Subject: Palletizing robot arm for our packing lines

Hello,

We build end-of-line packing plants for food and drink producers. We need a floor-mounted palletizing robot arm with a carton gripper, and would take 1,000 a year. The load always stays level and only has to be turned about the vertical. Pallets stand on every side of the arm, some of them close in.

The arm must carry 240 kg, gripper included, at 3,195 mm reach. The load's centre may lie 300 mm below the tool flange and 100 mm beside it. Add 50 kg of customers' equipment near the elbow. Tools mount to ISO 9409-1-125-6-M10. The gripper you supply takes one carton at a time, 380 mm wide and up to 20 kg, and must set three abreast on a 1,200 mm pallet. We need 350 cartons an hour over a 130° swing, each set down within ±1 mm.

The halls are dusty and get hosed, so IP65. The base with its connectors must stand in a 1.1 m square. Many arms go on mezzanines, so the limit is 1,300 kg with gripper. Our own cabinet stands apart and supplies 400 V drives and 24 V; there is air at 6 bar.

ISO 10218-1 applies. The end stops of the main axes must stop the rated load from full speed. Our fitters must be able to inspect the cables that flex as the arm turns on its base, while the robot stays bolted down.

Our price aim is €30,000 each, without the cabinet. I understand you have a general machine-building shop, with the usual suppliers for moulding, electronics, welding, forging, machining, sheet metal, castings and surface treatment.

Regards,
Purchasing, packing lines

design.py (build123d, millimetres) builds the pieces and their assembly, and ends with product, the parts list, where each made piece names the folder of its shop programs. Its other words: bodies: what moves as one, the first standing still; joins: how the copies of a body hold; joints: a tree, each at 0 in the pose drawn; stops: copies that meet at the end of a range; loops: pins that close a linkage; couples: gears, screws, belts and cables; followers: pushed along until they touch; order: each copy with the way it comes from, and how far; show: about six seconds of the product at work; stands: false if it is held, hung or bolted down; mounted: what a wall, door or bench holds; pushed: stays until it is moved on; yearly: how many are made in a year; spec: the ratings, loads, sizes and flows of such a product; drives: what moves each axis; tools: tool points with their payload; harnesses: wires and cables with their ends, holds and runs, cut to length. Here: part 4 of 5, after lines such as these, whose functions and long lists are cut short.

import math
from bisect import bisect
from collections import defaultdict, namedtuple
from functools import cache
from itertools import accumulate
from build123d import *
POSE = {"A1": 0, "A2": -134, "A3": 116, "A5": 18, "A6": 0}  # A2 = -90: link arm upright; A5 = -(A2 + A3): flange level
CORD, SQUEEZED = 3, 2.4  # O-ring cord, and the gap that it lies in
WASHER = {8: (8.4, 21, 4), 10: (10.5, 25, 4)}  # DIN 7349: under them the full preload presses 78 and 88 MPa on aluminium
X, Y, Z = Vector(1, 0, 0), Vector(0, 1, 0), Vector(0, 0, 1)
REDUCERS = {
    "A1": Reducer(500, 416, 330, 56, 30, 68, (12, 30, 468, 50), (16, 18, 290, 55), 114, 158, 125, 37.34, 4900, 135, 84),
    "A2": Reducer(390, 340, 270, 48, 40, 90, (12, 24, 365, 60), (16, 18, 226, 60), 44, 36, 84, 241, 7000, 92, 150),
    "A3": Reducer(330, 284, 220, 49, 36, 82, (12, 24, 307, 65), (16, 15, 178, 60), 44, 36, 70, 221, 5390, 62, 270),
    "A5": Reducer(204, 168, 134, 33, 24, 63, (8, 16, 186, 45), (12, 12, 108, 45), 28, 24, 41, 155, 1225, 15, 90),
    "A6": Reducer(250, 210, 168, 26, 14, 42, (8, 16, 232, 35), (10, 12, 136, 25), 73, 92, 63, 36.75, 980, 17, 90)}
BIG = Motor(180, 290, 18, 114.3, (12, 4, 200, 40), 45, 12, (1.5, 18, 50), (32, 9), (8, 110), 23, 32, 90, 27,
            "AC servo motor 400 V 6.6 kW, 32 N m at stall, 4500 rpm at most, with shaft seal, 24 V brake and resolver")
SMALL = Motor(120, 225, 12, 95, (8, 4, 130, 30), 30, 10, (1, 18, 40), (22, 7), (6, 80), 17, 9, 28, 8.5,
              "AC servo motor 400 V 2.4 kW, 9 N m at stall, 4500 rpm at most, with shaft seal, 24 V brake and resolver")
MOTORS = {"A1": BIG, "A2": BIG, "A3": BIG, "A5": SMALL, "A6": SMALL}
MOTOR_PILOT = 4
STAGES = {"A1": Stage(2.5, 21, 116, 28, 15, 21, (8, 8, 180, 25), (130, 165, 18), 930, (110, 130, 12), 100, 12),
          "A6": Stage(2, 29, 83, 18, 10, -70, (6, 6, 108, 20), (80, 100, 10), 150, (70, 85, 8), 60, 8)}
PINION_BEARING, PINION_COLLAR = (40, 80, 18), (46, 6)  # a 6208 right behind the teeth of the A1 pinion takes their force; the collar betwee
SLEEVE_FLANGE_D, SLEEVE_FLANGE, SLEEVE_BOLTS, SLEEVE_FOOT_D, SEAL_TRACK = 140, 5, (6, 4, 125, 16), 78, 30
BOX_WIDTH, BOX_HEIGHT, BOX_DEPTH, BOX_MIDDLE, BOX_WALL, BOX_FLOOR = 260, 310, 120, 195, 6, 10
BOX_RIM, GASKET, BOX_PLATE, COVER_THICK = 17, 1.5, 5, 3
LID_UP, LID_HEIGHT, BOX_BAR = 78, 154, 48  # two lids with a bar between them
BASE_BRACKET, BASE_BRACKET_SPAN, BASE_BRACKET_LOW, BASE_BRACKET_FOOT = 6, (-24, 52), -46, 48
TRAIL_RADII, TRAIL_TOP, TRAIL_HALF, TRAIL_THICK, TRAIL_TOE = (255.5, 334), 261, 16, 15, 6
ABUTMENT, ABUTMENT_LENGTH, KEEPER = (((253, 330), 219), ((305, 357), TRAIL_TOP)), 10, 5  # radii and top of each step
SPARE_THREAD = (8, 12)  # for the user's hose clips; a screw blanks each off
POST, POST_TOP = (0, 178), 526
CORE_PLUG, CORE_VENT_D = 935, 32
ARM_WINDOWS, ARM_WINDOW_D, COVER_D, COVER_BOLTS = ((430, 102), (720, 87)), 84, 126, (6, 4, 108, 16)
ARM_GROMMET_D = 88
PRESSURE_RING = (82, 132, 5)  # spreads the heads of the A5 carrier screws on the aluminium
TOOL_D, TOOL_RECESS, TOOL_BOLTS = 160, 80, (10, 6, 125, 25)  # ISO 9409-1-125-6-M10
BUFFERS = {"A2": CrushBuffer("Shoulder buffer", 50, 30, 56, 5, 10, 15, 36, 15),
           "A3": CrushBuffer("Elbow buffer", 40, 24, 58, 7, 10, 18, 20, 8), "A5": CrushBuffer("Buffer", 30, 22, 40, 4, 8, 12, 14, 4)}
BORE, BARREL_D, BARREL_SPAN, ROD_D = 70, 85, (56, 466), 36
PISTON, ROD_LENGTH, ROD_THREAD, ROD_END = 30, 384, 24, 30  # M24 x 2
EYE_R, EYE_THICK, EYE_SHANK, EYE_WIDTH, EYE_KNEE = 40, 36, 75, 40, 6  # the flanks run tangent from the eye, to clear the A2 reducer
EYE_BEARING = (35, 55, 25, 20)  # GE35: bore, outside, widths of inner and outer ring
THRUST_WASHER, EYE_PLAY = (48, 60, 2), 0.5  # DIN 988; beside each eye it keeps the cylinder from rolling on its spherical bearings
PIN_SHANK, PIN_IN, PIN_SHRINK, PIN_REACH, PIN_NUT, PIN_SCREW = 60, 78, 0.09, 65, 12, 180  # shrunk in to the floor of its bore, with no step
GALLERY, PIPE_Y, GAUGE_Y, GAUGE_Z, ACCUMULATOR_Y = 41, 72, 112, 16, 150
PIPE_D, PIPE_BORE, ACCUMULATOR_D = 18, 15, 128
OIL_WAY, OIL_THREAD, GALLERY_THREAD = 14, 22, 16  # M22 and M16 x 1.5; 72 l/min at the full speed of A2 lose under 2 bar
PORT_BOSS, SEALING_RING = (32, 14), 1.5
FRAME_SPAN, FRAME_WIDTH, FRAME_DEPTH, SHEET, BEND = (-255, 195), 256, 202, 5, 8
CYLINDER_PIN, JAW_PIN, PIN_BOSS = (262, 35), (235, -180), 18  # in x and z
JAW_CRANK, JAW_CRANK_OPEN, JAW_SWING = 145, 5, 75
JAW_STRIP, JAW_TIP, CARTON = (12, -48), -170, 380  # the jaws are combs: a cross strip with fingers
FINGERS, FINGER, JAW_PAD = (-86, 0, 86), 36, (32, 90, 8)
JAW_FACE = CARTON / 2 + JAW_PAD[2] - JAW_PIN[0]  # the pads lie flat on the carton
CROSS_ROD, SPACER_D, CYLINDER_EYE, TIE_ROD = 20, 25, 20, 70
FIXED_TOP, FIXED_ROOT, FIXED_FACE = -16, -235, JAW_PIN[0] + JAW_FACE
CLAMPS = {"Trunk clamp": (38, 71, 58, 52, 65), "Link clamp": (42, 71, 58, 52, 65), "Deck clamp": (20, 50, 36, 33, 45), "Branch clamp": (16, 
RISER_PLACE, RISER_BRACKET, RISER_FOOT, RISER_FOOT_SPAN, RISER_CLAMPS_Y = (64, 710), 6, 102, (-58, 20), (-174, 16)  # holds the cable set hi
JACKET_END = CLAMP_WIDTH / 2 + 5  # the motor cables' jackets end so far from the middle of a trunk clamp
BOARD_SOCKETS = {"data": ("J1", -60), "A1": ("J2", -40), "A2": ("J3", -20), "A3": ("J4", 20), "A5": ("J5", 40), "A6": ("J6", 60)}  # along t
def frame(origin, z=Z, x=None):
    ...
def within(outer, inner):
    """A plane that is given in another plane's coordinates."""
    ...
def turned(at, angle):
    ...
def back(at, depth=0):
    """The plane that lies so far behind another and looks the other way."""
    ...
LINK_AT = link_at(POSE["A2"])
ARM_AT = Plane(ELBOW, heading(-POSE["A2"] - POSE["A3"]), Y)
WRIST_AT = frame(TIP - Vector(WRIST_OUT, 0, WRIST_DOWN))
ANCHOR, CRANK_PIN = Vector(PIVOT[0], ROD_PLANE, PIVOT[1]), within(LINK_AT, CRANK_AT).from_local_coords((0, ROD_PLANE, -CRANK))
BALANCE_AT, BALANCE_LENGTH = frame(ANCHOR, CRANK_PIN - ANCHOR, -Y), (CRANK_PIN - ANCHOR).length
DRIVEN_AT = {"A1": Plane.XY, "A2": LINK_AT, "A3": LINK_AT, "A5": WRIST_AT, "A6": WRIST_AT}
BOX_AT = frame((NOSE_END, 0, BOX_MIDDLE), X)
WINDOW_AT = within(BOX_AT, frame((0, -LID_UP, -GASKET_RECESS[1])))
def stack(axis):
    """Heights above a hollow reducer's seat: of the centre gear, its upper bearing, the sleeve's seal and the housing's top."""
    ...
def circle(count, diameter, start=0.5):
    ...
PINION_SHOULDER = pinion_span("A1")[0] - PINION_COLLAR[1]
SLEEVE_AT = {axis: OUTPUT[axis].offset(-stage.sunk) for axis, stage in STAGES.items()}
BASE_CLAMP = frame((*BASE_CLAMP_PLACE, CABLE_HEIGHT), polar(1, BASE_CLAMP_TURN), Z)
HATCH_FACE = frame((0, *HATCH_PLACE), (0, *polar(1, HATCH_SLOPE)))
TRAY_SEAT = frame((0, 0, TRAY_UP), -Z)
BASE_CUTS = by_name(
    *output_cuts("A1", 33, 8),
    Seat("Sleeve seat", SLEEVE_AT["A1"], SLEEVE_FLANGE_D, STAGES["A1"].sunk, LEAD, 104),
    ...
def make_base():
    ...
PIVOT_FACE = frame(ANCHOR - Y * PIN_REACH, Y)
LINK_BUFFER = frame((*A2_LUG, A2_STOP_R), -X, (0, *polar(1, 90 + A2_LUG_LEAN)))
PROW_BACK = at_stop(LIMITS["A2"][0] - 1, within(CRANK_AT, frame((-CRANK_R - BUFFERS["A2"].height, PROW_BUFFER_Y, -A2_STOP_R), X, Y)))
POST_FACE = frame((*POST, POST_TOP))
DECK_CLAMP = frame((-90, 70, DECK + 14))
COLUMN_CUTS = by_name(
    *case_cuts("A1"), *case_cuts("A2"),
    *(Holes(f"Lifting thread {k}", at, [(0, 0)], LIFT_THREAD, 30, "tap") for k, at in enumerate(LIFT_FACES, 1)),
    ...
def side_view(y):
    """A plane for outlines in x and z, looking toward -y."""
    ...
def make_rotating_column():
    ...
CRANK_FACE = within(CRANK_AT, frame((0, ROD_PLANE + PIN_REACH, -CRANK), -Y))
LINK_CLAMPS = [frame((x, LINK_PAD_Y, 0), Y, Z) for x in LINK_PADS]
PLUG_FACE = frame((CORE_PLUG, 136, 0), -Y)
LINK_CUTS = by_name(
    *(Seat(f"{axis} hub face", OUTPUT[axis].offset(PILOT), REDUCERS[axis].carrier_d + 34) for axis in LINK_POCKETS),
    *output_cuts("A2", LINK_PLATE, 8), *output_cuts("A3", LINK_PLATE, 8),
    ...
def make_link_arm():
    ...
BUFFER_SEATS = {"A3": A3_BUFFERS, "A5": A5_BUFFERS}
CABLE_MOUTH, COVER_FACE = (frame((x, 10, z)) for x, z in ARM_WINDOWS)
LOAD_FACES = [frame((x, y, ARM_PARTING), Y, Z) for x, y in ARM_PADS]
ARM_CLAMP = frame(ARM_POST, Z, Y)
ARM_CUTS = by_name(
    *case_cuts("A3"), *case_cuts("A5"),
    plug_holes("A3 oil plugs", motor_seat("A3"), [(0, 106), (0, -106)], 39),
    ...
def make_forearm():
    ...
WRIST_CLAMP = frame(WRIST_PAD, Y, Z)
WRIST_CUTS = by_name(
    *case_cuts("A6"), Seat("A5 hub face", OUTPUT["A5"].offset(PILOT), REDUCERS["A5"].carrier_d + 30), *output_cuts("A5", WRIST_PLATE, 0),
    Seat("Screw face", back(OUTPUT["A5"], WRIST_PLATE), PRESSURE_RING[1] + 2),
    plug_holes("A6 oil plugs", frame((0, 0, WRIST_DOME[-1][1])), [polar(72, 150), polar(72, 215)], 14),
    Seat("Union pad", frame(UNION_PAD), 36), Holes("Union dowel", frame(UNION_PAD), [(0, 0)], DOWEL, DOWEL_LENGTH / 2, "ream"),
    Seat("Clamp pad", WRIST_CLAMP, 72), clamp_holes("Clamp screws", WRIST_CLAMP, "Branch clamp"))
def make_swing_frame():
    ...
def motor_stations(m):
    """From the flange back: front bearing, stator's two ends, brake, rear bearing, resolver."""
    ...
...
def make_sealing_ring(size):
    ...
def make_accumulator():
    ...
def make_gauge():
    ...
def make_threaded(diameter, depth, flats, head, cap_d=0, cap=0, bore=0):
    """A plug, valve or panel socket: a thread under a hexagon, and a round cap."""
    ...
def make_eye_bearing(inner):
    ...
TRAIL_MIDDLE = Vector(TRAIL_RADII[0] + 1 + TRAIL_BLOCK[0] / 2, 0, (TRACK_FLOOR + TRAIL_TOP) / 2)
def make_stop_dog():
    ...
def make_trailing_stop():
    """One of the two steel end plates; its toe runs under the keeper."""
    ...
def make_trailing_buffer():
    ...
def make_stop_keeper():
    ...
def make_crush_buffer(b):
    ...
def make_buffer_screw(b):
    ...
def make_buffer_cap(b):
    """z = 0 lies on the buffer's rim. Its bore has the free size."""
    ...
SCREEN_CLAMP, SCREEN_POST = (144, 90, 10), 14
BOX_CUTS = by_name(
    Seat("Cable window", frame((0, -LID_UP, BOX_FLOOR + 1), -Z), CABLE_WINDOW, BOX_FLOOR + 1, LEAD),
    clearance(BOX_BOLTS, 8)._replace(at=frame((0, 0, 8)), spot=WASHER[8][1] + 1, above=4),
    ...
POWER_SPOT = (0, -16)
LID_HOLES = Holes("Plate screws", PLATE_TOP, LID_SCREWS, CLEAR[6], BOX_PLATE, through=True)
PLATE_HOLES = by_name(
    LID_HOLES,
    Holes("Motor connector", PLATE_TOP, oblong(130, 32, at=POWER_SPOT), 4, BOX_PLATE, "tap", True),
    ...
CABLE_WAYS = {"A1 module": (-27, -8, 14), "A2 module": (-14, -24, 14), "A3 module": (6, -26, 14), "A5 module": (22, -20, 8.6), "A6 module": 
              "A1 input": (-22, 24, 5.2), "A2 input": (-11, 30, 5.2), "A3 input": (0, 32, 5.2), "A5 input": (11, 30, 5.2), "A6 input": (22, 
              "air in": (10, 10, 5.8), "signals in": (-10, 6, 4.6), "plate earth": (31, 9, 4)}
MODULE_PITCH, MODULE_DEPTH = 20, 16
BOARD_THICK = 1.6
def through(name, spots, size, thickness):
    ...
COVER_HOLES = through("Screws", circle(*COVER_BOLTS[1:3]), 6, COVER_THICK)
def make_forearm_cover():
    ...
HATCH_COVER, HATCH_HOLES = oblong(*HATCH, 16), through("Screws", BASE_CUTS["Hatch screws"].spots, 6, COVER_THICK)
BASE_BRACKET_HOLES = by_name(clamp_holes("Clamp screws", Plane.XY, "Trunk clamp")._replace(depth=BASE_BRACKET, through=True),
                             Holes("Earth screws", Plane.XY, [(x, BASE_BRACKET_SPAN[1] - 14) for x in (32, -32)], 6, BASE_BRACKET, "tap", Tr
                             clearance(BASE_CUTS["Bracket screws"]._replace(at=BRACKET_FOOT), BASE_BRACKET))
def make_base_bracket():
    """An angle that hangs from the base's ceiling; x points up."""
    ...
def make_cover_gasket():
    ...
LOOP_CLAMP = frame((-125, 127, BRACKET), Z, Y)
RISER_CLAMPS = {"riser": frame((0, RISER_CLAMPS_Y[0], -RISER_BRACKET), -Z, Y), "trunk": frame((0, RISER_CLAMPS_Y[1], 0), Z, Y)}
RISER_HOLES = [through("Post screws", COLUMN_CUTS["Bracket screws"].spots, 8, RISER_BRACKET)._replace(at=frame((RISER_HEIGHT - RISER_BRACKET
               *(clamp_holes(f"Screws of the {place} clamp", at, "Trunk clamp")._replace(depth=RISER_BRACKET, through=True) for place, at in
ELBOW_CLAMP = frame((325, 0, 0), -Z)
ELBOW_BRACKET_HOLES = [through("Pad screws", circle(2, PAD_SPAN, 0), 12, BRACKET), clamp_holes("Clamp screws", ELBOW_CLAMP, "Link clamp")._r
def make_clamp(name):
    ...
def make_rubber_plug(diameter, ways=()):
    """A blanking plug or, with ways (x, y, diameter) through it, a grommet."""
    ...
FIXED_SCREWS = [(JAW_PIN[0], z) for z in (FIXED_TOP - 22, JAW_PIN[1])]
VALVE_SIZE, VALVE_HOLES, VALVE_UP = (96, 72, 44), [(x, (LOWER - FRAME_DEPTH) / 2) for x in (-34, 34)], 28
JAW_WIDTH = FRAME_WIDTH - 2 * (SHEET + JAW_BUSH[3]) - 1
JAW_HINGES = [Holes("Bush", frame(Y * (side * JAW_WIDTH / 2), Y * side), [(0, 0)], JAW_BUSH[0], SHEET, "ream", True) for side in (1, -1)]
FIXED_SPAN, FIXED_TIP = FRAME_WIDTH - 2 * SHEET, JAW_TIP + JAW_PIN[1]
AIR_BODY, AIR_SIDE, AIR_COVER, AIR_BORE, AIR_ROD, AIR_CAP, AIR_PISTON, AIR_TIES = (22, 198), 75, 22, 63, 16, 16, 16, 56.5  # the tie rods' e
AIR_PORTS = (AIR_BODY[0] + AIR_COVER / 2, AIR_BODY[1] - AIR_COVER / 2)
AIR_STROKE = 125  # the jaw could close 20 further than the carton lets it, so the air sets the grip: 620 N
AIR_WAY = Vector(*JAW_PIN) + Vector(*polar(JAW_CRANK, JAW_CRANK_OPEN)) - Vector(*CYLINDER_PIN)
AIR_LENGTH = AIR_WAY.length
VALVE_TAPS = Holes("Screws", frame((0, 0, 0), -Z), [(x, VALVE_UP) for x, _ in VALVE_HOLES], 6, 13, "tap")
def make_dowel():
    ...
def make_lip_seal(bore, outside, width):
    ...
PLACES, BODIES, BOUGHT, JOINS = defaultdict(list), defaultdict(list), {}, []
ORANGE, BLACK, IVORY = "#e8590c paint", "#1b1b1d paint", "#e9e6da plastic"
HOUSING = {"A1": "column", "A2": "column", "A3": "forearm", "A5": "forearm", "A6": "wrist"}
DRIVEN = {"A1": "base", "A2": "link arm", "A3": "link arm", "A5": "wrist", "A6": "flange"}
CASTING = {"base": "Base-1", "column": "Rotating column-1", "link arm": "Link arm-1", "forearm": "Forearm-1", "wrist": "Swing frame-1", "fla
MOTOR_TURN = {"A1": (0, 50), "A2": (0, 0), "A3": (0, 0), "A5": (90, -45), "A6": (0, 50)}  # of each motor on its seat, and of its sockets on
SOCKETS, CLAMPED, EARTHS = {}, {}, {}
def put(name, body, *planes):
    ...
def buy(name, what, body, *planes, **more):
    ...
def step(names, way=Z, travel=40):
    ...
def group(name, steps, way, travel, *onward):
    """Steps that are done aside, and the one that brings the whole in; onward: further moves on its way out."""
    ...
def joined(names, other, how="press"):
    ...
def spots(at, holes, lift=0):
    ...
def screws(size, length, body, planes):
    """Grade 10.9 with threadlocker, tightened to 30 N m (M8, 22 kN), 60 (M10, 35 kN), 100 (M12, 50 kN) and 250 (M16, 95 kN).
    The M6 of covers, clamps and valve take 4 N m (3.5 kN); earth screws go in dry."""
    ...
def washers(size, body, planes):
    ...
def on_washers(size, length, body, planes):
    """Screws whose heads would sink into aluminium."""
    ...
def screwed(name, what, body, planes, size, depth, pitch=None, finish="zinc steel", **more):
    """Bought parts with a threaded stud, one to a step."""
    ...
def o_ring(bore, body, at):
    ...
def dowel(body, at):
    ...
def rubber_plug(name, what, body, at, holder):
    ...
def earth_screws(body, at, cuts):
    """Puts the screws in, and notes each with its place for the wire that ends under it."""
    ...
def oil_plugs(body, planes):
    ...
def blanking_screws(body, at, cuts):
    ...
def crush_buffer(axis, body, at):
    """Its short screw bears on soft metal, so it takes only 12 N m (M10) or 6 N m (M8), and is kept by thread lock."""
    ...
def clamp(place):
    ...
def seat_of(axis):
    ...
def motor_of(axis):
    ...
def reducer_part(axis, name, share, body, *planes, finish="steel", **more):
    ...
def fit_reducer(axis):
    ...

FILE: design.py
def fit_motor(axis):
    m, housing, rotor, (turn, swivel) = MOTORS[axis], HOUSING[axis], f"{axis} rotor", MOTOR_TURN[axis]
    kind, (bearing, _, _, _, tail, resolver) = "Main" if m is BIG else "Wrist", motor_stations(m)
    at, shaft = turned(motor_of(axis), turn), turned(motor_of(axis), -STAGES[axis].angle if axis in STAGES else 0)
    feet = [within(at, foot) for foot in motor_sockets(m, swivel)]

    def part(name, share, finish, body, *planes, **more):
        return buy(f"{kind} motor {name}", m.name, body, *planes, finish=finish, grams=round(1000 * m.kg * share), **more)

    unit = [*part("housing", 0.3, BLACK, housing, at), *part("stator", 0.38, "copper", housing, at), *part("rotor", 0.19, "steel", rotor, shaft, threads=draw_hole(m).threads()),
            *part("brake", 0.09, "blackened steel", housing, at), *part("bearing", 0.012, "steel", housing, at.offset(bearing), at.offset(tail - 4)),
            *part("resolver", 0.01, "brass", housing, at.offset(resolver - 6)), *part("socket", 0.003, "nickel", housing, *feet)]
    SOCKETS[axis] = list(zip(unit[-2:], feet))
    gear = put(f"{axis} pinion", rotor, shaft) if axis in STAGES else reducer_part(axis, "input gear", 0.005, rotor, shaft)
    aside = [step(unit), step(gear, at.z_dir, 60), screws(*m.draw, rotor, [shaft.offset(draw_seat(m))])]
    if axis == "A1":
        outer, inner = (buy(f"Pinion bearing {which} ring", "greased ball bearing {} x {} x {}, C3, with light seals".format(*PINION_BEARING), on, shaft.offset(PINION_SHOULDER - PINION_BEARING[2]),
                            finish="steel", grams=grams) for which, on, grams in (("outer", housing, 240), ("inner", rotor, 130)))
        aside[1:2] = group("A1 pinion", [step(gear), step(outer + joined(inner, *gear), -at.z_dir, 130)], at.z_dir, 60)
    steps = [o_ring(round(m.pilot_d - 2 * CORD), housing, at.offset(MOTOR_PILOT + SQUEEZED / 2)), *group(f"{axis} motor", aside, -at.z_dir, 130),
             screws(m.bolts[0], m.bolts[3], housing, spots(back(at), through("Motor", circle(4, m.bolts[2]), m.bolts[0], m.plate)))]
    if axis in STAGES:
        seal = buy(f"{axis} sleeve seal", "FKM shaft seal {} x {} x {}".format(*STAGES[axis].seal), housing, back(seat_of(axis), stack(axis)[2]), finish="#5a3a28 rubber", material="rubber FKM")
        steps.insert(0, step(joined(seal, CASTING[housing]), Z, 30))
    return steps


def carrier_dowel(axis, cuts):
    return dowel(DRIVEN[axis], *spots(DRIVEN_AT[axis], cuts[f"{axis} dowel"]))


def carrier_seal(axis, cuts):
    """The O-ring that closes the carrier's centre bore."""
    if axis in STAGES:
        start, width, floor = sleeve_groove(axis)
        return o_ring(round(floor), DRIVEN[axis], within(DRIVEN_AT[axis], SLEEVE_AT[axis]).offset(start + width / 2))
    seat = cuts[f"{axis} O-ring seat"]
    return o_ring(seat.d - 2 * CORD, DRIVEN[axis], within(DRIVEN_AT[axis], seat.at).offset(SQUEEZED / 2))


def carrier_screws(axis, cuts, lift=0):
    size, _, _, length = REDUCERS[axis].out_bolts
    return screws(size, length, DRIVEN[axis], spots(DRIVEN_AT[axis], cuts[f"{axis} carrier screws"], lift))


def fit_trailing_stop():
    block = put("Trailing buffer", "trailing stop", frame(TRAIL_MIDDLE))
    ends = [(within(turned(Plane.XY, side * TRAIL_HALF), side_view(y)), side) for side, y in ((-1, TRAIL_THICK), (1, 0))]
    aside = [step(block), *(step(joined(put("Trailing stop", "trailing stop", at), *block, "glue"), Y * side) for at, side in ends)]
    keeper = BASE_CUTS["Keeper screws"]
    return [*group("trailing stop", aside, Z, 90), step(put("Stop keeper", "base", keeper.at), Z, 70), screws(6, 16, "base", keeper.planes(KEEPER))]


def fit_base():
    sleeve = BASE_CUTS["Sleeve seat"].at
    return [{"put": put("Base", "base", Plane.XY)}, step(put("A1 cable sleeve", "base", sleeve)), screws(6, SLEEVE_BOLTS[3], "base", spots(sleeve, SLEEVE_HOLES)), carrier_dowel("A1", BASE_CUTS),
            carrier_seal("A1", BASE_CUTS), *fit_trailing_stop(), step(put("Base bracket", "base", BASE_CLAMP), -Z, 160), screws(8, 20, "base", BASE_CUTS["Bracket screws"].planes(BASE_BRACKET)),
            *clamp("base"), earth_screws("base", BASE_CLAMP, BASE_BRACKET_HOLES)]


COLUMN_BRACKET_AT, ELBOW_BRACKET_AT = POST_FACE, within(ARM_AT, LOAD_FACES[1])
RISER_AT = frame((RISER_PLACE[0], POST[1], RISER_PLACE[1]), X, -Z)


def fit_column():
    cuts = COLUMN_CUTS
    aside = [step(put("Rotating column", "column", Plane.XY)), step(joined(put("Pivot pin", "column", PIVOT_FACE), CASTING["column"]), Y, 60), *fit_reducer("A1"),
             *crush_buffer("A2", "column", PROW_BACK), *oil_plugs("column", cuts["A1 oil plugs"].planes() + cuts["A2 oil plugs"].planes()),
             *blanking_screws("column", Plane.XY, cuts)]
    return [*group("column", aside, Z, 200), carrier_screws("A1", BASE_CUTS), *fit_tray(), *fit_reducer("A2"), *fit_motor("A2")]


def eye_bearing(at, pin_body, eye_body, eye):
    what = "spherical plain bearing GE35, steel on PTFE fabric"
    return step(joined(buy("Eye bearing outer ring", what, eye_body, at, finish="steel", grams=120), eye) + buy("Eye bearing inner ring", what, pin_body, at, finish="steel", grams=110), at.z_dir, 70)


def thrust_washer(body, at):
    what = "thrust washer DIN 988, {} x {} x {}, acetal".format(*THRUST_WASHER)
    return step(buy("Thrust washer", what, body, at.offset(PIN_COLLAR), material="acetal (POM)", finish="black plastic", grams=3), at.z_dir, 40)


def pin_nut(body, at, *path):
    return [{"put": put("Pin nut", body, at.offset(PIN_REACH + EYE_BEARING[2] / 2)), "path": path},
            screws(12, PIN_SCREW, body, [back(at, PIN_SCREW - PIN_NUT - PIN_REACH - EYE_BEARING[2] / 2)])]


def fit_counterbalance():
    at, along = BALANCE_AT, BALANCE_AT.z_dir
    gland, rod = at.offset(BARREL_SPAN[1]), at.offset(BALANCE_LENGTH - EYE_SHANK - ROD_LENGTH)
    ports = {name: [within(at, cut.at)] for name, cut in HEAD_CUTS.items()}
    boss_at = within(at, PORT_FLAT)
    banjo = frame(boss_at.offset(PORT_BOSS[1]).origin, at.y_dir, -along)

    def sealed(name, what, planes, size, depth, finish, grams):
        rings = [step(buy(f"Sealing ring {size}", f"bonded sealing washer for M{size}, 400 bar", "cylinder", plane, finish="zinc steel", grams=2), plane.z_dir, 10) for plane in planes]
        return rings + screwed(name, what, "cylinder", [plane.offset(SEALING_RING) for plane in planes], size, depth, 1.5, finish, grams=grams)

    closing = [step(put("Gland", "cylinder", gland)), o_ring(round(GLAND_GROOVE[2]), "cylinder", gland.offset(GLAND_GROOVE[0] + 2)),
               *({"put": buy(name, what, "cylinder", gland.offset(sizes[0]), material="rubber NBR", finish="black rubber"), "in_place": "opened"}
                 for name, what, sizes in (("Rod seal", "hydraulic U-ring 36 x 44 x 6.3, NBR, 160 bar", ROD_GROOVE), ("Rod wiper", "wiper ring 36 x 44 x 5 / 8, NBR", WIPER_GROOVE)))]
    # with the gland on the rod, the eye is held in a vice and the piston drawn up against it by a pin spanner: 400 N m on both threads, with threadlocker
    piston = [step(put("Piston rod", "piston", rod)), *group("gland", closing, along, 160), step(put("Rod eye", "piston", frame(CRANK_PIN, along, Y)), along),
              o_ring(ROD_RELIEFS[0][2], "piston", rod.offset(ROD_RELIEFS[0][0] / 2 - 0.3)), step(put("Piston", "piston", rod), -along),
              {"put": buy("Piston seal", "piston seal 70 x 60 x 8, NBR with PTFE ring", "piston", rod.offset(PISTON_GROOVE[0]), material="rubber NBR", finish="black rubber"), "in_place": "opened"}]
    piping = [step(put("Oil pipe", "cylinder", within(at, frame((0, PIPE_Y, PIPE_SPAN[0])))), along, 20),
              step(buy("Banjo", f"banjo compression fitting {PIPE_D} L with sealing edges, 315 bar", "cylinder", banjo, finish="zinc steel", grams=290), along, 50),
              *screwed("Banjo screw", f"hollow screw M{OIL_THREAD}x1.5 with captive seal", "cylinder", [banjo.offset(BANJO)], OIL_THREAD, BANJO + STUD, 1.5, grams=130)]
    joined(["Straight fitting-1", "Banjo-1"], "Oil pipe-1", "crimp")
    # the barrel is tacked on with its port in line, welded all round like the boss, and then honed
    aside = [step(put("Cylinder head", "cylinder", at)), step(joined(put("Barrel", "cylinder", at), "Cylinder head-1", "weld"), along),
             step(joined(put("Port boss", "cylinder", boss_at), "Barrel-1", "weld"), boss_at.z_dir),
             eye_bearing(frame(ANCHOR, Y), "column", "cylinder", "Cylinder head-1"),
             *screwed("Straight fitting", f"straight compression fitting {PIPE_D} L, M{OIL_THREAD}x1.5 with captive seal, 315 bar", "cylinder", ports["Pipe"], OIL_THREAD, STUD, 1.5, grams=130),
             *group("piston", piston, along, 360), *piping, eye_bearing(frame(CRANK_PIN, -Y), "link arm", "piston", "Rod eye-1"),
             *sealed("Accumulator", "diaphragm accumulator 1 l, 210 bar, nitrogen at 55 bar", ports["Front accumulator"] + ports["Rear accumulator"], OIL_THREAD, STUD + 2, BLACK, 3600),
             *sealed("Pressure gauge", "pressure gauge 63 mm, 250 bar", ports["Gauge"], 12, 10, "stainless steel", 200),
             *sealed("Filling valve", f"filling and bleeding coupling M{GALLERY_THREAD}x1.5 with cap", ports["Filling valve"], GALLERY_THREAD, STUD, "zinc steel", 80),
             *sealed("Bursting disc", f"bursting disc plug M{GALLERY_THREAD}x1.5, 210 bar", ports["Bursting disc"], GALLERY_THREAD, STUD, "brass", 50),
             *screwed("Breather", "sintered breather M10x1", "cylinder", ports["Breather"], 10, 8, 1, "brass", grams=12)]
    return [thrust_washer("column", PIVOT_FACE), *group("counterbalance", aside, Y, 90, Vector(250, 0, 450)), *pin_nut("column", PIVOT_FACE, Y * 100)]


def fit_link_arm():
    crank = within(LINK_AT, CRANK_FACE)
    aside = [step(put("Link arm", "link arm", LINK_AT)), step(joined(put("Pivot pin", "link arm", crank), CASTING["link arm"]), -Y, 60), carrier_dowel("A2", LINK_CUTS), carrier_dowel("A3", LINK_CUTS),
             carrier_seal("A2", LINK_CUTS), carrier_seal("A3", LINK_CUTS), earth_screws("link arm", LINK_AT, LINK_CUTS), *crush_buffer("A2", "link arm", within(LINK_AT, LINK_BUFFER)),
             rubber_plug("Core plug", "rubber blanking plug for a 32 hole", "link arm", within(LINK_AT, PLUG_FACE), CASTING["link arm"]), *blanking_screws("link arm", LINK_AT, LINK_CUTS),
             thrust_washer("link arm", crank)]
    return [*group("link arm", aside, Y, 120), carrier_screws("A2", LINK_CUTS), *pin_nut("link arm", crank, Y * -7, Vector(320, 0, 600))]


def fit_forearm():
    aside = [step(put("Forearm", "forearm", ARM_AT)), *(each for axis, seats in BUFFER_SEATS.items() for seat in seats for each in crush_buffer(axis, "forearm", within(ARM_AT, seat))),
             *oil_plugs("forearm", [at for name in ("A3 oil plugs", "A5 oil plugs", "Core vent") for at in spots(ARM_AT, ARM_CUTS[name])]),
             *fit_reducer("A3"), *fit_motor("A3"), *fit_reducer("A5"), *fit_motor("A5"),
             rubber_plug("Edge grommet", "open rubber grommet for an 88 hole", "forearm", within(ARM_AT, CABLE_MOUTH), CASTING["forearm"])]
    at = within(ARM_AT, COVER_FACE)
    aside += [step(put("Cover gasket", "forearm", at), Y), step(put("Forearm cover", "forearm", at.offset(GASKET)), Y), screws(6, COVER_BOLTS[3], "forearm", spots(at, COVER_HOLES, GASKET))]
    return [*group("forearm", aside, -Y, 120), carrier_screws("A3", LINK_CUTS)]


def fit_union():
    at, what = within(WRIST_AT, UNION_AT), "rotary union with slip ring: one air way 10 bar, four circuits 24 V 2 A, push-in ports, M12 sockets, IP65"
    unit = [*buy("Union rotor", what, "flange", at, finish="aluminium", grams=260, threads=[each for hole in UNION_GRUBS for each in hole.threads()]),
            *buy("Union stator", what, "wrist", at, finish=BLACK, grams=340)]
    return [dowel("wrist", *spots(WRIST_AT, WRIST_CUTS["Union dowel"])), step(unit, Z, 60),
            *screwed("Set screw", "cup-point set screw M5 x 6", "flange", [within(at, hole.at) for hole in UNION_GRUBS], 5, 6, finish="blackened steel", grams=1)]


def fit_wrist():
    flange = [step(put("Tool flange", "flange", WRIST_AT)), step(joined(put("A6 cable sleeve", "flange", within(WRIST_AT, SLEEVE_AT["A6"])), CASTING["flange"])),
              carrier_seal("A6", TOOL_CUTS), carrier_dowel("A6", TOOL_CUTS), dowel("flange", *spots(WRIST_AT, TOOL_CUTS["Tool dowel"]))]
    aside = [step(put("Swing frame", "wrist", WRIST_AT)), carrier_dowel("A5", WRIST_CUTS), *fit_reducer("A6"), *group("tool flange", flange, -Z, 170), carrier_screws("A6", TOOL_CUTS),
             carrier_seal("A5", WRIST_CUTS), *oil_plugs("wrist", spots(WRIST_AT, WRIST_CUTS["A6 oil plugs"])), *fit_motor("A6")]
    return [*group("wrist", aside + fit_union(), Y, 20), step(put("Pressure ring", "wrist", within(WRIST_AT, WRIST_CUTS["Screw face"].at)), Y, 50),
            carrier_screws("A5", WRIST_CUTS, PRESSURE_RING[2])]


HOLDERS = {"base": ("Trunk clamp", "base", BASE_CLAMP),
           **{place: ("Trunk clamp", "column", within(RISER_AT, at)) for place, at in RISER_CLAMPS.items()}, "loop": ("Link clamp", "column", within(COLUMN_BRACKET_AT, LOOP_CLAMP)),
           "shoulder": ("Link clamp", "link arm", within(LINK_AT, LINK_CLAMPS[0])), "elbow": ("Link clamp", "link arm", within(LINK_AT, LINK_CLAMPS[1])),
           "outrigger": ("Link clamp", "forearm", within(ELBOW_BRACKET_AT, ELBOW_CLAMP)), "deck": ("Deck clamp", "column", DECK_CLAMP),
           "tip": ("Branch clamp", "forearm", within(ARM_AT, ARM_CLAMP)), "neck": ("Branch clamp", "wrist", within(WRIST_AT, WRIST_CLAMP))}


def fit_cable_holders():
    riser = [step(put("Riser bracket", "column", RISER_AT)), *(each for place in RISER_CLAMPS for each in clamp(place))]
    return [step(put("Column bracket", "column", COLUMN_BRACKET_AT), Y, 200), *group("riser", riser, Y, 300), screws(8, 30, "column", spots(RISER_AT, RISER_HOLES[0])),
            step(put("Elbow bracket", "forearm", ELBOW_BRACKET_AT), ELBOW_BRACKET_AT.z_dir), screws(12, 30, "forearm", spots(ELBOW_BRACKET_AT, ELBOW_BRACKET_HOLES[0])),
            *(each for place in HOLDERS if place not in ("base", *RISER_CLAMPS) for each in clamp(place))]


PLATE_AT, COVER_AT = (within(BOX_AT, frame((0, y, BOX_DEPTH + GASKET))) for y in (-LID_UP, LID_UP))
GROMMET_AT = within(BOX_AT, frame((0, -LID_UP, BOX_FLOOR)))
SCREEN_AT = within(BOX_AT, BOX_CUTS["Screen clamp screws"].at)
BOARD_AT = within(BOX_AT, BOX_CUTS["Board screws"].at)
POWER_AT = within(PLATE_AT, frame((*POWER_SPOT, BOX_PLATE)))
PANEL = {name: spots(PLATE_AT, holes) for name, holes in PLATE_HOLES.items()}
PANEL_REACH = 16  # of the sockets behind the plate's face


def fit_box():
    earth = PANEL["Earth screw"][0]
    plate = [step(put("Interface plate", "base", PLATE_AT)),
             step(buy("Motor connector", "modular bulkhead connector size 24B, five six-pole modules 690 V 40 A", "base", POWER_AT, finish="grey paint", grams=420), X),
             screws(4, 10, "base", [at.offset(4) for at in PANEL["Motor connector"]]),
             *screwed("Data socket", "M23 panel socket, 6 poles", "base", PANEL["Data socket"], 20, PANEL_REACH, 1.5, "nickel", grams=70),
             *screwed("Signal socket", "M12 panel socket, 4 poles", "base", PANEL["Signal socket"], 16, PANEL_REACH, 1.5, "nickel", grams=25),
             *screwed("Air coupling", "bulkhead push-in coupling for 6 mm hose, 10 bar", "base", PANEL["Air coupling"], 16, PANEL_REACH, 1.5, "brass", grams=35),
             screws(6, 20, "base", [back(earth, BOX_PLATE)]), step(buy("Earth nut", "ISO4032 M6", "base", earth), X)]
    EARTHS["plate"] = [(plate[-2]["put"][0], back(earth, BOX_PLATE))]
    return [step(put("Base gasket", "base", WINDOW_AT), X), step(put("Connector box", "base", BOX_AT), X), *on_washers(8, 25, "base", spots(BOX_AT, BOX_CUTS["Box screws"])),
            rubber_plug("Cable grommet", "split rubber grommet for thirteen cables, for an 88 hole, IP65", "base", GROMMET_AT, "Connector box-1"),
            step(buy("Screen clamp", "split EMC screen clamp for ten cables, tinned, with contact springs all round", "base", SCREEN_AT, finish="nickel", grams=300), X, BOX_DEPTH),
            screws(6, 20, "base", spots(BOX_AT, BOX_CUTS["Screen clamp screws"], SCREEN_CLAMP[2])),
            step(put("Resolver board", "base", BOARD_AT), X, BOX_DEPTH), screws(3, 8, "base", spots(BOX_AT, BOX_CUTS["Board screws"], BOARD_THICK)),
            step(put("Box gasket", "base", PLATE_AT.offset(-GASKET), COVER_AT.offset(-GASKET)), X), *group("interface plate", plate, X, 45), screws(6, 16, "base", PANEL["Plate screws"]),
            step(put("Board cover", "base", COVER_AT), X), screws(6, 16, "base", spots(COVER_AT, LID_HOLES))]


def fit_tray():
    return [step(put("Cable tray", "base", TRAY_SEAT), -Z), screws(6, 12, "base", BASE_CUTS["Tray screws"].planes(COVER_THICK))]


def fit_hatch():
    return [step(put("Hatch cover", "base", HATCH_FACE), HATCH_FACE.z_dir), screws(6, 12, "base", spots(HATCH_FACE, HATCH_HOLES))]


def on_gripper(x, y, z):
    return WRIST_AT.origin + Vector(x, y, z)


VALVE_AT = frame(on_gripper(0, FRAME_WIDTH / 2 - SHEET, VALVE_HOLES[0][1] + VALVE_UP), -Y)
AIR_AT = frame(on_gripper(CYLINDER_PIN[0], 0, CYLINDER_PIN[1]), (AIR_WAY.X, 0, AIR_WAY.Y), Y)

JAW_AT = Plane(Pos(on_gripper(JAW_PIN[0], 0, JAW_PIN[1])) * Rot(0, -JAW_SWING, 0))
FIXED_AT = turned(WRIST_AT, 180)


def jaw_pads(body, at, face, tip, holder):
    return step(joined(put("Jaw pad", body, *(within(at, frame((face, y, tip + 3 + JAW_PAD[1] / 2), -X)) for y in FINGERS)), holder, "glue"), -at.x_dir, 20)


def fit_fixed_jaw():
    steps = group("fixed jaw", [step(put("Fixed jaw", "flange", FIXED_AT)), jaw_pads("flange", FIXED_AT, FIXED_FACE, FIXED_TIP, "Fixed jaw-1")], -X, 90)
    for side in (1, -1):
        outside = [frame(on_gripper(-x, side * FRAME_WIDTH / 2, z), Y * side) for x, z in FIXED_SCREWS]
        inside = [back(at, 2 * SHEET) for at in outside]
        steps += [*on_washers(8, 30, "flange", outside), washers(8, "flange", inside), step(buy("Nut M8", "ISO4032 M8", "flange", *(at.offset(WASHER[8][2]) for at in inside)), Y * -side, 20)]
    return steps


def fit_gripper():
    def rod_screws(body, at, width):
        return [each for side in (1, -1) for each in on_washers(8, 25, body, [frame(at.origin + Y * (side * width / 2), Y * side)])]

    def spacers(kind, body, at):
        return [step(put(f"{kind} spacer", body, frame(at.origin + Y * (side * (CYLINDER_EYE / 2 + 0.3)), Y * side)), Y * side, 140) for side in (1, -1)]

    def bush(at):
        return step(joined(buy("Jaw bush", "flanged polymer plain bearing 20 x 23 x 7", "jaw", at, finish="grey plastic", grams=2), "Jaw-1"), at.z_dir, 10)

    tie, top, hinge, crank = (frame(point, Y) for point in (on_gripper(0, 0, -TIE_ROD), AIR_AT.origin, JAW_AT.origin, AIR_AT.offset(AIR_LENGTH).origin))
    steps = [step(put("Gripper frame", "flange", WRIST_AT), -Z), *on_washers(10, TOOL_BOLTS[3], "flange", spots(WRIST_AT, TOOL_CUTS["Tool screws"], SHEET)),
             step(put("Frame rod", "flange", tie), -Z, FRAME_DEPTH), *rod_screws("flange", tie, FRAME_WIDTH),
             step(buy("Valve", "valve block, 5/2 solenoid valve 24 V 1 W that grips without power, inlet check valve, push-in ports, M12 socket", "flange", VALVE_AT, finish="aluminium", grams=520, threads=VALVE_TAPS.threads()), -Y),
             screws(6, 16, "flange", spots(VALVE_AT, VALVE_TAPS, SHEET))]
    what = f"double-acting tie-rod air cylinder {AIR_BORE} x {AIR_STROKE} with eyes, 6 bar"
    cylinder = buy("Air cylinder", what, "air cylinder", AIR_AT, finish="aluminium", grams=1700) + buy("Air piston", what, "air piston", AIR_AT, finish="chrome", grams=520)
    aside = [step(cylinder), step(put("Jaw rod", "jaw", crank), Y, 160), *spacers("Jaw", "jaw", crank), step(put("Frame rod", "flange", top), Y, 160), *spacers("Frame", "flange", top),
             step(put("Jaw", "jaw", JAW_AT), -Z, 60), *rod_screws("jaw", crank, JAW_WIDTH), *(bush(within(JAW_AT, hole.at)) for hole in JAW_HINGES), step(put("Frame rod", "flange", hinge), Y, 300),
             jaw_pads("jaw", JAW_AT, JAW_FACE, JAW_TIP, "Jaw-1")]
    return [*steps, *group("jaw", aside, X, 120), *rod_screws("flange", top, FRAME_WIDTH), *rod_screws("flange", hinge, FRAME_WIDTH), *fit_fixed_jaw()]


ORDER = [*fit_base(), *fit_column(), *fit_counterbalance(), *fit_motor("A1"), *fit_link_arm(), *fit_forearm(), *fit_wrist(), *fit_cable_holders(), *fit_gripper(), *fit_box(), *fit_hatch()]


# ================================================================ cable set
# The cabinet holds the supplies, the inverters and the two-channel stop circuit, which takes the torque off and drops the brakes. It sends:
#   400 V, three phases   from its own inverter, with overload and short-circuit trip, through its module of the motor connector to each motor:
#                         over a cycle 14 A to A1, A2 and A3 (24 A at stall, 67 A at peak), and 6 A to A5 and A6 (7 A and 21 A)
#   24 V for the brakes   1 A each, from the brake outputs, on the fourth and fifth core of each motor cable
#   24 V for the board    0.4 A through the data socket; the board excites and reads the resolvers and reads the winding sensors
#   24 V for the valve    0.1 A from a fused output, through the signal socket
#   air at 6 bar          through the air coupling to the gripper's valve block; air and valve signals cross A6 in the rotary union, so nothing twists there
#   earth                 to the interface plate, and on to base and link arm; the other castings have it from the motors on their bare seats
#   screens               all round in the shell of each motor plug, and in the screen clamp where the cables enter the box; from there by the hoods to the cabinet.
#                         Through A1 the motor cores lie loose, with no jacket and no screen; the resolver cables keep theirs all the way
DATA_NETS = ["+24V", "GND", "TX_P", "TX_N", "RX_P", "RX_N"]
CORE_COLOURS = ["brown", "white", "green", "yellow", "grey", "pink", "blue", "red"]


def resolver_nets(axis):
    return ["EXC_P", "EXC_N", f"{axis}_SIN_P", f"{axis}_SIN_N", f"{axis}_COS_P", f"{axis}_COS_N", f"{axis}_TEMP", "GND"]


def run(start, length, end, *points, at=Plane.XY, **more):
    return {"via": [start, length, *(at.from_local_coords(point) for point in points), end], **more}


def behind_plate(name, by, **more):
    return {"on": f"{name}-1", "by": by, "at": PANEL[name][0].offset(-PANEL_REACH).origin, "out": -X, "row": Y, **more}


def motor_ends(k, axis):
    series = f"M{MOTORS[axis].socket_d}"
    for kind, poles, (socket, foot) in zip(("power", "resolver"), (6, 8), SOCKETS[axis]):
        yield f"{axis} {kind}", {"on": socket, "by": f"{series} {poles}", "at": foot.from_local_coords((SOCKET_REACH, 0, SOCKET_RISE)), "out": foot.x_dir, "row": foot.y_dir}
    yield f"{axis} module", {"on": "Motor connector-1", "by": "ferrule", "at": POWER_AT.from_local_coords(((k - 2) * MODULE_PITCH, 0, -MODULE_DEPTH)), "out": -X, "row": Z, "pitch": 5}
    yield f"{axis} strip", {"by": "strip", "at": SCREEN_AT.from_local_coords((*CABLE_WAYS[f"{axis} module"][:2], SCREEN_CLAMP[2] + 6)), "along": X}
    yield f"{axis} input", {"board": "Resolver board-1", "ref": BOARD_SOCKETS[axis][0], "keyed": "marked with its axis"}


def motor_cores(axis):
    """Their section, and for each its net, colour and current."""
    area, amps = (4, 14) if MOTORS[axis] is BIG else (1, 6)
    return area, [(f"{axis}_U", "brown", amps), (f"{axis}_V", "black", amps), ("PE", "green-yellow", 0), (f"{axis}_BRAKE+", "red", 1), (f"{axis}_BRAKE-", "white", 1), (f"{axis}_W", "grey", amps)]


def motor_tails(axis):
    """Jacket and screen end at the screen clamp; the loose cores go on in a bow that lets the plate come off."""
    area, cores = motor_cores(axis)
    return [[net, f"{axis} module.{k}", f"{axis} strip.{k}", f"{area} mm2 {colour} flex 600 V", amps] for k, (net, colour, amps) in enumerate(cores, 1)]


def first_core(axis):
    """Its number among the cores of all motors."""
    return 6 * list(POSE).index(axis) + 1


def twisting_cores(axis):
    """Jacket and screen are taken off between the two clamps of A1; the cores run on uncut."""
    area, cores = motor_cores(axis)
    return [[net, f"lower strip.{k}", f"upper strip.{k}", f"{area} mm2 {colour} flex 600 V", amps] for k, (net, colour, amps) in enumerate(cores, first_core(axis))]


def motor_cables(axis):
    area, cores = motor_cores(axis)
    for start, end in ((f"{axis} strip", "lower strip"), (f"{axis} power", "upper strip")):
        yield {"kind": f"6x{area} screened robot cable 600 V", "from": start, "to": end, "cores": [[net, str(k + 1), str(k + first_core(axis)), *rest] for k, (net, *rest) in enumerate(cores)]}
    yield signal_cable("8x0.14 screened twisted-pair robot cable", f"{axis} input", f"{axis} resolver", resolver_nets(axis), 0.1)


def signal_cable(kind, start, end, nets, amps):
    return {"kind": kind, "from": start, "to": end, "cores": [[net, str(k), str(k), colour, amps] for k, (net, colour) in enumerate(zip(nets, CORE_COLOURS), 1)]}


def hose(diameter, start, end):
    return {"kind": "black PU hose", "d": diameter, "from": start, "to": end}


def earth_end(screw, out):
    name, at = screw
    return {"on": name, "by": "ring M6", "at": at.origin, "out": out, "row": at.z_dir}


def earth_wire(start, end):
    return ["PE", f"{start}.1", f"{end}.1", "4 mm2 green-yellow flex"]


def box_holds(end):
    """The grommet holds every cable, and the screen clamp each resolver cable once more."""
    x, y, _ = CABLE_WAYS[end]
    yield f"{end} way", {"by": "Cable grommet-1", "at": GROMMET_AT.from_local_coords((x, y, -3)), "along": X}
    if "input" in end:
        yield f"{end} screen", {"by": "Screen clamp-1", "at": SCREEN_AT.from_local_coords((x, y, SCREEN_CLAMP[2] / 2)), "along": X}


def past_screen(end):
    return SCREEN_AT.from_local_coords((*CABLE_WAYS[end][:2], SCREEN_CLAMP[2] + 12))


# Free lengths from the clamp in the base to the grommet, and from there, or from the screen clamp, to the end in the box
PLAIN_RUNS = {"air in": (210, 165), "signals in": (204, 165)}
RESOLVER_RUNS = {"A1": (205, 163), "A2": (205, 153), "A3": (210, 153), "A5": (215, 158), "A6": (215, 173)}
MOTOR_RUNS = {"A1": (197, 135), "A2": (195, 135), "A3": (203, 135), "A5": (210, 135), "A6": (215, 135)}
BOWS = {"A1": (-78, -12), "A2": (-48, -44), "A3": (-14, 18), "A5": (52, -44), "A6": (78, -8)}  # where the loose cores lie, half way to the plate
VALVE_NETS = ["VALVE_24V", "VALVE_SPARE", "VALVE_0V", "JAW_OPEN"]


def union_ends(part, out):
    at, (x, y, z) = within(WRIST_AT, UNION_AT), UNION_PORTS[part]
    return {f"union {name}": {"on": f"Union {part}-1", "by": by, "at": at.from_local_coords((x, side * y, z)), "out": out} for name, by, side in (("air", "fitting", 1), ("signals", "M12 4", -1))}


def cable_set():
    ends = {"air in": behind_plate("Air coupling", "fitting"), "signals in": behind_plate("Signal socket", "solder", pitch=2.5),
            "base earth": earth_end(EARTHS["base"][1], BASE_CLAMP.y_dir), "link earth": earth_end(*EARTHS["link arm"], LINK_AT.x_dir),
            **union_ends("stator", Z),
            **{name: end for k, axis in enumerate(POSE) for name, end in motor_ends(k, axis)}}
    holds = {name: {"by": CLAMPED[name], "at": at.offset(CLAMPS[kind][2] / 2).origin, "along": at.y_dir} for name, (kind, _, at) in HOLDERS.items()}
    ends |= {f"{name} strip": {"by": "strip", "at": holds[place]["at"] + way * JACKET_END, "along": way, "body": HOLDERS[place][1]}
             for name, place, way in (("lower", "base", -BASE_CLAMP.y_dir), ("upper", "riser", -Z))}
    holds |= {"column fork": {"at": holds["trunk"]["at"] - Z * 20, "along": -Z}, "wrist fork": {"at": ARM_AT.from_local_coords((780, 28, 156)), "along": ARM_AT.x_dir},
              "arch fork": {"at": on_gripper(-74, 0, 285), "along": (-0.25, -0.1, -1)}, **{name: hold for end in CABLE_WAYS if end != "plate earth" for name, hold in box_holds(end)}}
    runs = [*({"via": ["base", outside, f"{end} way", inside, past_screen(end), end]} for end, (outside, inside) in PLAIN_RUNS.items()),
            *({"via": ["base", outside, f"{axis} input way", 12, f"{axis} input screen", inside, f"{axis} input"]} for axis, (outside, inside) in RESOLVER_RUNS.items()),
            *({"via": ["base", outside, f"{axis} module way", 23, f"{axis} strip"]} for axis, (outside, _) in MOTOR_RUNS.items()),
            *(run(f"{axis} strip", inside, f"{axis} module", (*BOWS[axis], 52), at=SCREEN_AT) for axis, (_, inside) in MOTOR_RUNS.items()),
            run("base", 145, "base earth", (-12, 85, 16), at=BASE_CLAMP), run("shoulder", 190, "link earth", (315, 312, 42), at=LINK_AT),
            # The upright 560 mm take the twist of A1, 330 degrees a metre if the curl on the tray gives nothing; the loose cores bear 820, and the resolver cables 370
            run("base", JACKET_END, "lower strip", cover="sleeve"), run("upper strip", JACKET_END, "riser", cover="sleeve"),
            run("lower strip", 1660, "upper strip", (90, -140, 75), (-60, -200, 50), (-200, -90, 45), (-190, 90, 45), (-50, 175, 50), (70, 110, 70), (25, 20, 135), (0, 0, 230), (0, 0, 330), (6, 2, 440), (20, 4, 570),
                cover="sleeve"),
            run("riser", 345, "trunk", (38, 32, 796), (61, 99, 825), (84, 166, 796), cover="sleeve"), run("trunk", 20, "column fork", cover="sleeve"),
            run("column fork", 560, "A1 power", (96, 205, 555), (168, 278, 480), (255, 255, 545)), run("column fork", 400, "A1 resolver", (105, 215, 590), (175, 262, 545), (255, 245, 575)),
            run("column fork", 490, "deck", (85, 222, 540), (15, 262, 465), (-72, 205, 445), cover="braid"),
            run("deck", 565, "A2 power", (-90, -90, 450), (-100, -165, 480), (-148, -212, 540), (-203, -245, 588), (-236, -300, 636), cover="braid"),
            run("deck", 595, "A2 resolver", (-100, -90, 458), (-108, -160, 490), (-148, -205, 552), (-200, -236, 596), (-230, -275, 672), cover="braid"),
            run("column fork", 368, "loop", (78, 208, 595), (15, 265, 545), (-55, 298, 556), cover="conduit 31"),
            run("loop", 660, "shoulder", (-290, 308, 560), (-385, 312, 645), (-315, 317, 750), cover="conduit 31"),
            run("shoulder", 890, "elbow", (330, 316, 0), (420, 286, 0), (520, 252, 0), (700, 230, 0), (880, 240, 0), (980, 276, 0), (1070, 314, 0), at=LINK_AT, cover="conduit 31"),
            run("elbow", 705, "outrigger", (-25, -30, 314), (25, 100, 308), (220, 135, 302), at=ARM_AT, cover="conduit 31"),
            *(run("outrigger", 900, f"A3 {kind}", (545, 90 + y, 260), (520, 28 + y, 175), (430, 10 + y, 100), (335, y, 5), (240, y, -38), (160, y, -65), (115, 3 * y, -135), at=ARM_AT, cover="braid")
              for kind, y in (("power", 6), ("resolver", -6))),
            run("outrigger", 435, "wrist fork", (590, 78, 230), at=ARM_AT, cover="braid"),
            *(run("wrist fork", length, f"A5 {kind}", (875, 85 + y, 100), (965, 108 + y, 5), (1080 + 3 * y, 104, -85), at=ARM_AT) for kind, length, y in (("power", 548, 0), ("resolver", 578, 8))),
            run("wrist fork", 121, "tip", cover="braid"),
            run("tip", 560, "neck", (1080, 25, 148), (1210, -40, 148), at=ARM_AT, cover="braid"),
            run("neck", 375, "A6 power", (55, 135, 175), (20, 80, 200), (55, 28, 238), (105, -5, 280), at=WRIST_AT),
            run("neck", 310, "A6 resolver", (70, 135, 180), (45, 95, 210), (75, 55, 245), (110, 20, 284), at=WRIST_AT),
            run("neck", 450, "arch fork", (50, 148, 195), (25, 130, 290), (-5, 70, 365), (-50, 18, 340), at=WRIST_AT, cover="braid"),
            run("arch fork", 115, "union air"), run("arch fork", 73, "union signals")]
    cables = [*(cable for axis in POSE for cable in motor_cables(axis)), hose(6, "air in", "union air"), signal_cable("4x0.25 robot cable", "signals in", "union signals", VALVE_NETS, 0.1)]
    wires = [earth_wire("base earth", "link earth"), *(wire for axis in POSE for wire in motor_tails(axis) + twisting_cores(axis))]
    return {"name": "Cable set", "after": "Box gasket-1", "ends": ends, "holds": holds, "runs": runs, "cables": cables, "wires": wires}


def gripper_lines():
    """From the union's rotor down the A6 sleeve to the valve block; they turn with the gripper."""
    ends = {**union_ends("rotor", -Z),
            **{name: {"on": "Valve-1", "by": by, "at": VALVE_AT.from_local_coords((0, y, VALVE_SIZE[2])), "out": -Y, "after": "Valve-1"} for name, by, y in (("air", "fitting", -12), ("signals", "M12 4", 18))}}
    holds = {"gripper": {"tie": "Frame rod-1", "at": on_gripper(-CROSS_ROD / 2 - 6, -48, -TIE_ROD), "along": -Y, "after": "Valve-1"}}
    runs = [run("union air", 266, "gripper", (-6, 16, 20), (-16, 0, -47), at=WRIST_AT), run("union signals", 215, "gripper", (-4, 0, 20), (-12, -6, -42), at=WRIST_AT),
            run("gripper", 285, "air", (-10, -102, -124), (0, -36, -174), at=WRIST_AT), run("gripper", 200, "signals", (-10, -88, -108), (0, -38, -145), at=WRIST_AT)]
    cables = [hose(6, "union air", "air"), signal_cable("4x0.25 robot cable", "union signals", "signals", VALVE_NETS, 0.1)]
    return {"name": "Gripper lines", "after": "Tool flange-1", "ends": ends, "holds": holds, "runs": runs, "cables": cables}


def data_lead():
    return {"name": "Data lead", "after": "Box gasket-1", "ends": {"data socket": behind_plate("Data socket", "solder", pitch=2.5), "data": {"board": "Resolver board-1", "ref": BOARD_SOCKETS["data"][0]}},
            "runs": [run("data socket", 170, "data", (455, -85, 160), (470, -82, 210), cover="twisted")],
            "wires": [[net, f"data socket.{k}", f"data.{k}", f"AWG22 {colour}", 0.5 if k < 3 else 0.03] for k, (net, colour) in enumerate(zip(DATA_NETS, CORE_COLOURS), 1)]}


def earth_lead():
    """Bonds the interface plate's earth screw to the base."""
    ends = {"plate earth": earth_end(*EARTHS["plate"], -Z), "base bond": earth_end(EARTHS["base"][0], BASE_CLAMP.y_dir)}
    runs = [run("plate earth", 190, "plate earth way", (485, 85, 100), (450, 52, 115), past_screen("plate earth")), run("plate earth way", 170, "base bond", (335, 15, 152))]
    return {"name": "Earth lead", "after": "Box gasket-1", "ends": ends, "holds": dict(box_holds("plate earth")), "runs": runs, "wires": [earth_wire(*ends)]}


def air_hoses():
    for name, port, y, length, bow in zip(("Shut", "Open"), AIR_PORTS, (14, -14), (335, 390), ((190, 104, -85), (250, 100, -110))):
        ends = {"valve": {"on": "Valve-1", "by": "fitting", "at": VALVE_AT.from_local_coords((VALVE_SIZE[0] / 2, y, 26)), "out": X},
                "port": {"on": "Air cylinder-1", "by": "fitting", "at": AIR_AT.from_local_coords((AIR_SIDE / 2, 0, port)), "out": Y}}
        yield {"name": f"{name} hose", "ends": ends, "runs": [run("valve", length, "port", bow, at=WRIST_AT)], "cables": [hose(6, *ends)]}


HARNESSES = [cable_set(), gripper_lines(), data_lead(), earth_lead(), *air_hoses()]


def copies(name, piece):
    return [place * piece for place in PLACES[name]]


if __name__ == "__main__":
    assembly = Compound(children=[
        *copies("Base", make_base()),  # Base
        *copies("A1 cable sleeve", make_cable_sleeve("A1")),  # A1 cable sleeve
        *copies("Dowel", make_dowel()),  # Dowel
        *copies("Trailing stop", make_trailing_stop()),  # Trailing stop
        *copies("Trailing buffer", make_trailing_buffer()),  # Trailing buffer
        *copies("Stop dog", make_stop_dog()),  # Stop dog
        *copies("Stop keeper", make_stop_keeper()),  # Stop keeper
        *copies("Base bracket", make_base_bracket()),  # Base bracket
        *copies("Trunk clamp", make_clamp("Trunk clamp")),  # Trunk clamp
        *copies("Rotating column", make_rotating_column()),  # Rotating column
        *copies("Pivot pin", make_pivot_pin()),  # Pivot pin
        *copies("A1 reducer case", make_reducer_case("A1")),  # A1 reducer case
        *copies("A1 main bearing", make_main_bearing(REDUCERS["A1"])),  # A1 main bearing
        *copies("A1 output seal", make_output_seal(REDUCERS["A1"])),  # A1 output seal
        *copies("A1 carrier", make_carrier("A1")),  # A1 carrier
        *copies("A1 cycloid disc", make_cycloid_disc(REDUCERS["A1"])),  # A1 cycloid disc
        *copies("A1 crankshaft", make_crankshaft(REDUCERS["A1"])),  # A1 crankshaft
        *copies("A1 input shaft", make_input_shaft("A1")),  # A1 input shaft
        *copies("A1 input bearing", make_input_bearing(STAGES["A1"].bearing)),  # A1 input bearing
        *copies("A1 bearing outer ring", make_gear_bearing(STAGES["A1"].bearing, inner=False)),  # A1 bearing outer ring
        *copies("A1 bearing inner ring", make_gear_bearing(STAGES["A1"].bearing, inner=True)),  # A1 bearing inner ring
        *copies("A1 centre gear", make_centre_gear("A1")),  # A1 centre gear
        *copies("A1 gauge cartridge", make_gauge_cartridge(REDUCERS["A1"])),  # A1 gauge cartridge
        *copies("A2 gauge cartridge", make_gauge_cartridge(REDUCERS["A2"])),  # A2 gauge cartridge
        *copies("A3 gauge cartridge", make_gauge_cartridge(REDUCERS["A3"])),  # A3 gauge cartridge
        *copies("A5 gauge cartridge", make_gauge_cartridge(REDUCERS["A5"])),  # A5 gauge cartridge
        *copies("A6 gauge cartridge", make_gauge_cartridge(REDUCERS["A6"])),  # A6 gauge cartridge
        *copies("Buffer", make_crush_buffer(BUFFERS["A5"])),  # Buffer
        *copies("Buffer cap", make_buffer_cap(BUFFERS["A5"])),  # Buffer cap
        *copies("Buffer screw, thread lock", make_buffer_screw(BUFFERS["A5"])),  # Buffer screw, thread lock
        *copies("Elbow buffer", make_crush_buffer(BUFFERS["A3"])),  # Elbow buffer
        *copies("Elbow buffer cap", make_buffer_cap(BUFFERS["A3"])),  # Elbow buffer cap
        *copies("Elbow buffer screw, thread lock", make_buffer_screw(BUFFERS["A3"])),  # Elbow buffer screw, thread lock
        *copies("Shoulder buffer", make_crush_buffer(BUFFERS["A2"])),  # Shoulder buffer
        *copies("Shoulder buffer cap", make_buffer_cap(BUFFERS["A2"])),  # Shoulder buffer cap
        *copies("Shoulder buffer screw, thread lock", make_buffer_screw(BUFFERS["A2"])),  # Shoulder buffer screw, thread lock
        *copies("Drain plug", make_drain_plug()),  # Drain plug
        *copies("Oil plug", make_threaded(10, 8, 12, 5)),  # Oil plug
        *copies("Blanking screw", make_threaded(*SPARE_THREAD, 13, 5.3)),  # Blanking screw
        *copies("A2 reducer case", make_reducer_case("A2")),  # A2 reducer case
        *copies("A2 main bearing", make_main_bearing(REDUCERS["A2"])),  # A2 main bearing
        *copies("A2 output seal", make_output_seal(REDUCERS["A2"])),  # A2 output seal
        *copies("A2 carrier", make_carrier("A2")),  # A2 carrier
        *copies("A2 cycloid disc", make_cycloid_disc(REDUCERS["A2"])),  # A2 cycloid disc
        *copies("A2 crankshaft", make_crankshaft(REDUCERS["A2"])),  # A2 crankshaft
        *copies("Main motor housing", make_motor_housing(BIG)),  # Main motor housing
        *copies("Main motor stator", make_stator(BIG)),  # Main motor stator
        *copies("Main motor rotor", make_rotor(BIG)),  # Main motor rotor
        *copies("Main motor brake", make_brake(BIG)),  # Main motor brake
        *copies("Main motor bearing", make_motor_bearing(BIG)),  # Main motor bearing
        *copies("Main motor resolver", make_resolver(BIG)),  # Main motor resolver
        *copies("Main motor socket", make_socket(BIG.socket_d)),  # Main motor socket
        *copies("A2 input gear", make_input_gear("A2")),  # A2 input gear
        *copies("Piston rod", make_piston_rod()),  # Piston rod
        *copies("Piston", make_piston()),  # Piston
        *copies("Piston seal", make_piston_seal()),  # Piston seal
        *copies("Gland", make_gland()),  # Gland
        *copies("Rod seal", make_rod_seal()),  # Rod seal
        *copies("Rod wiper", make_rod_wiper()),  # Rod wiper
        *copies("Oil pipe", make_oil_pipe()),  # Oil pipe
        *copies("Banjo", make_banjo()),  # Banjo
        *copies("Banjo screw", make_banjo_screw()),  # Banjo screw
        *copies("Cylinder head", make_cylinder_head()),  # Cylinder head
        *copies("Barrel", make_barrel()),  # Barrel
        *copies("Port boss", make_port_boss()),  # Port boss
        *copies("Sealing ring 12", make_sealing_ring(12)),  # Sealing ring 12
        *copies("Sealing ring 16", make_sealing_ring(16)),  # Sealing ring 16
        *copies("Sealing ring 22", make_sealing_ring(22)),  # Sealing ring 22
        *copies("Eye bearing outer ring", make_eye_bearing(inner=False)),  # Eye bearing outer ring
        *copies("Eye bearing inner ring", make_eye_bearing(inner=True)),  # Eye bearing inner ring
        *copies("Straight fitting", make_straight_fitting()),  # Straight fitting
        *copies("Rod eye", make_rod_eye()),  # Rod eye
        *copies("Accumulator", make_accumulator()),  # Accumulator
        *copies("Pressure gauge", make_gauge()),  # Pressure gauge
        *copies("Filling valve", make_threaded(GALLERY_THREAD, STUD, 22, 8, 16, 18)),  # Filling valve
        *copies("Bursting disc", make_threaded(GALLERY_THREAD, STUD, 22, 9)),  # Bursting disc
        *copies("Breather", make_threaded(10, 8, 13, 4, 11, 4)),  # Breather
        *copies("Thrust washer", make_ring(*THRUST_WASHER)),  # Thrust washer
        *copies("Pin nut", make_pin_nut()),  # Pin nut
        *copies("A1 pinion", make_pinion("A1")),  # A1 pinion
        *copies("Pinion bearing outer ring", make_gear_bearing(PINION_BEARING, inner=False)),  # Pinion bearing outer ring
        *copies("Pinion bearing inner ring", make_gear_bearing(PINION_BEARING, inner=True)),  # Pinion bearing inner ring
        *copies("A1 sleeve seal", make_lip_seal(*STAGES["A1"].seal)),  # A1 sleeve seal
        *copies("Link arm", make_link_arm()),  # Link arm
        *copies("Core plug", make_rubber_plug(CORE_VENT_D)),  # Core plug
        *copies("Forearm", make_forearm()),  # Forearm
        *copies("A3 reducer case", make_reducer_case("A3")),  # A3 reducer case
        *copies("A3 main bearing", make_main_bearing(REDUCERS["A3"])),  # A3 main bearing
        *copies("A3 output seal", make_output_seal(REDUCERS["A3"])),  # A3 output seal
        *copies("A3 carrier", make_carrier("A3")),  # A3 carrier
        *copies("A3 cycloid disc", make_cycloid_disc(REDUCERS["A3"])),  # A3 cycloid disc
        *copies("A3 crankshaft", make_crankshaft(REDUCERS["A3"])),  # A3 crankshaft
        *copies("A3 input gear", make_input_gear("A3")),  # A3 input gear
        *copies("A5 reducer case", make_reducer_case("A5")),  # A5 reducer case
        *copies("A5 main bearing", make_main_bearing(REDUCERS["A5"])),  # A5 main bearing
        *copies("A5 output seal", make_output_seal(REDUCERS["A5"])),  # A5 output seal
        *copies("A5 carrier", make_carrier("A5")),  # A5 carrier
        *copies("A5 cycloid disc", make_cycloid_disc(REDUCERS["A5"])),  # A5 cycloid disc
        *copies("A5 crankshaft", make_crankshaft(REDUCERS["A5"])),  # A5 crankshaft
        *copies("Wrist motor housing", make_motor_housing(SMALL)),  # Wrist motor housing
        *copies("Wrist motor stator", make_stator(SMALL)),  # Wrist motor stator
        *copies("Wrist motor rotor", make_rotor(SMALL)),  # Wrist motor rotor
        *copies("Wrist motor brake", make_brake(SMALL)),  # Wrist motor brake
        *copies("Wrist motor bearing", make_motor_bearing(SMALL)),  # Wrist motor bearing
        *copies("Wrist motor resolver", make_resolver(SMALL)),  # Wrist motor resolver
        *copies("Wrist motor socket", make_socket(SMALL.socket_d)),  # Wrist motor socket
        *copies("A5 input gear", make_input_gear("A5")),  # A5 input gear
        *copies("Edge grommet", make_rubber_plug(ARM_GROMMET_D, [(0, 0, ARM_GROMMET_D - 8)])),  # Edge grommet
        *copies("Cover gasket", make_cover_gasket()),  # Cover gasket
        *copies("Forearm cover", make_forearm_cover()),  # Forearm cover
        *copies("Tool flange", make_tool_flange()),  # Tool flange
        *copies("A6 cable sleeve", make_cable_sleeve("A6")),  # A6 cable sleeve
        *copies("Swing frame", make_swing_frame()),  # Swing frame
        *copies("A6 reducer case", make_reducer_case("A6")),  # A6 reducer case
        *copies("A6 main bearing", make_main_bearing(REDUCERS["A6"])),  # A6 main bearing

        *copies("A6 output seal", make_output_seal(REDUCERS["A6"])),  # A6 output seal
        *copies("A6 carrier", make_carrier("A6")),  # A6 carrier
        *copies("A6 cycloid disc", make_cycloid_disc(REDUCERS["A6"])),  # A6 cycloid disc
        *copies("A6 crankshaft", make_crankshaft(REDUCERS["A6"])),  # A6 crankshaft
        *copies("A6 input shaft", make_input_shaft("A6")),  # A6 input shaft
        *copies("A6 input bearing", make_input_bearing(STAGES["A6"].bearing)),  # A6 input bearing
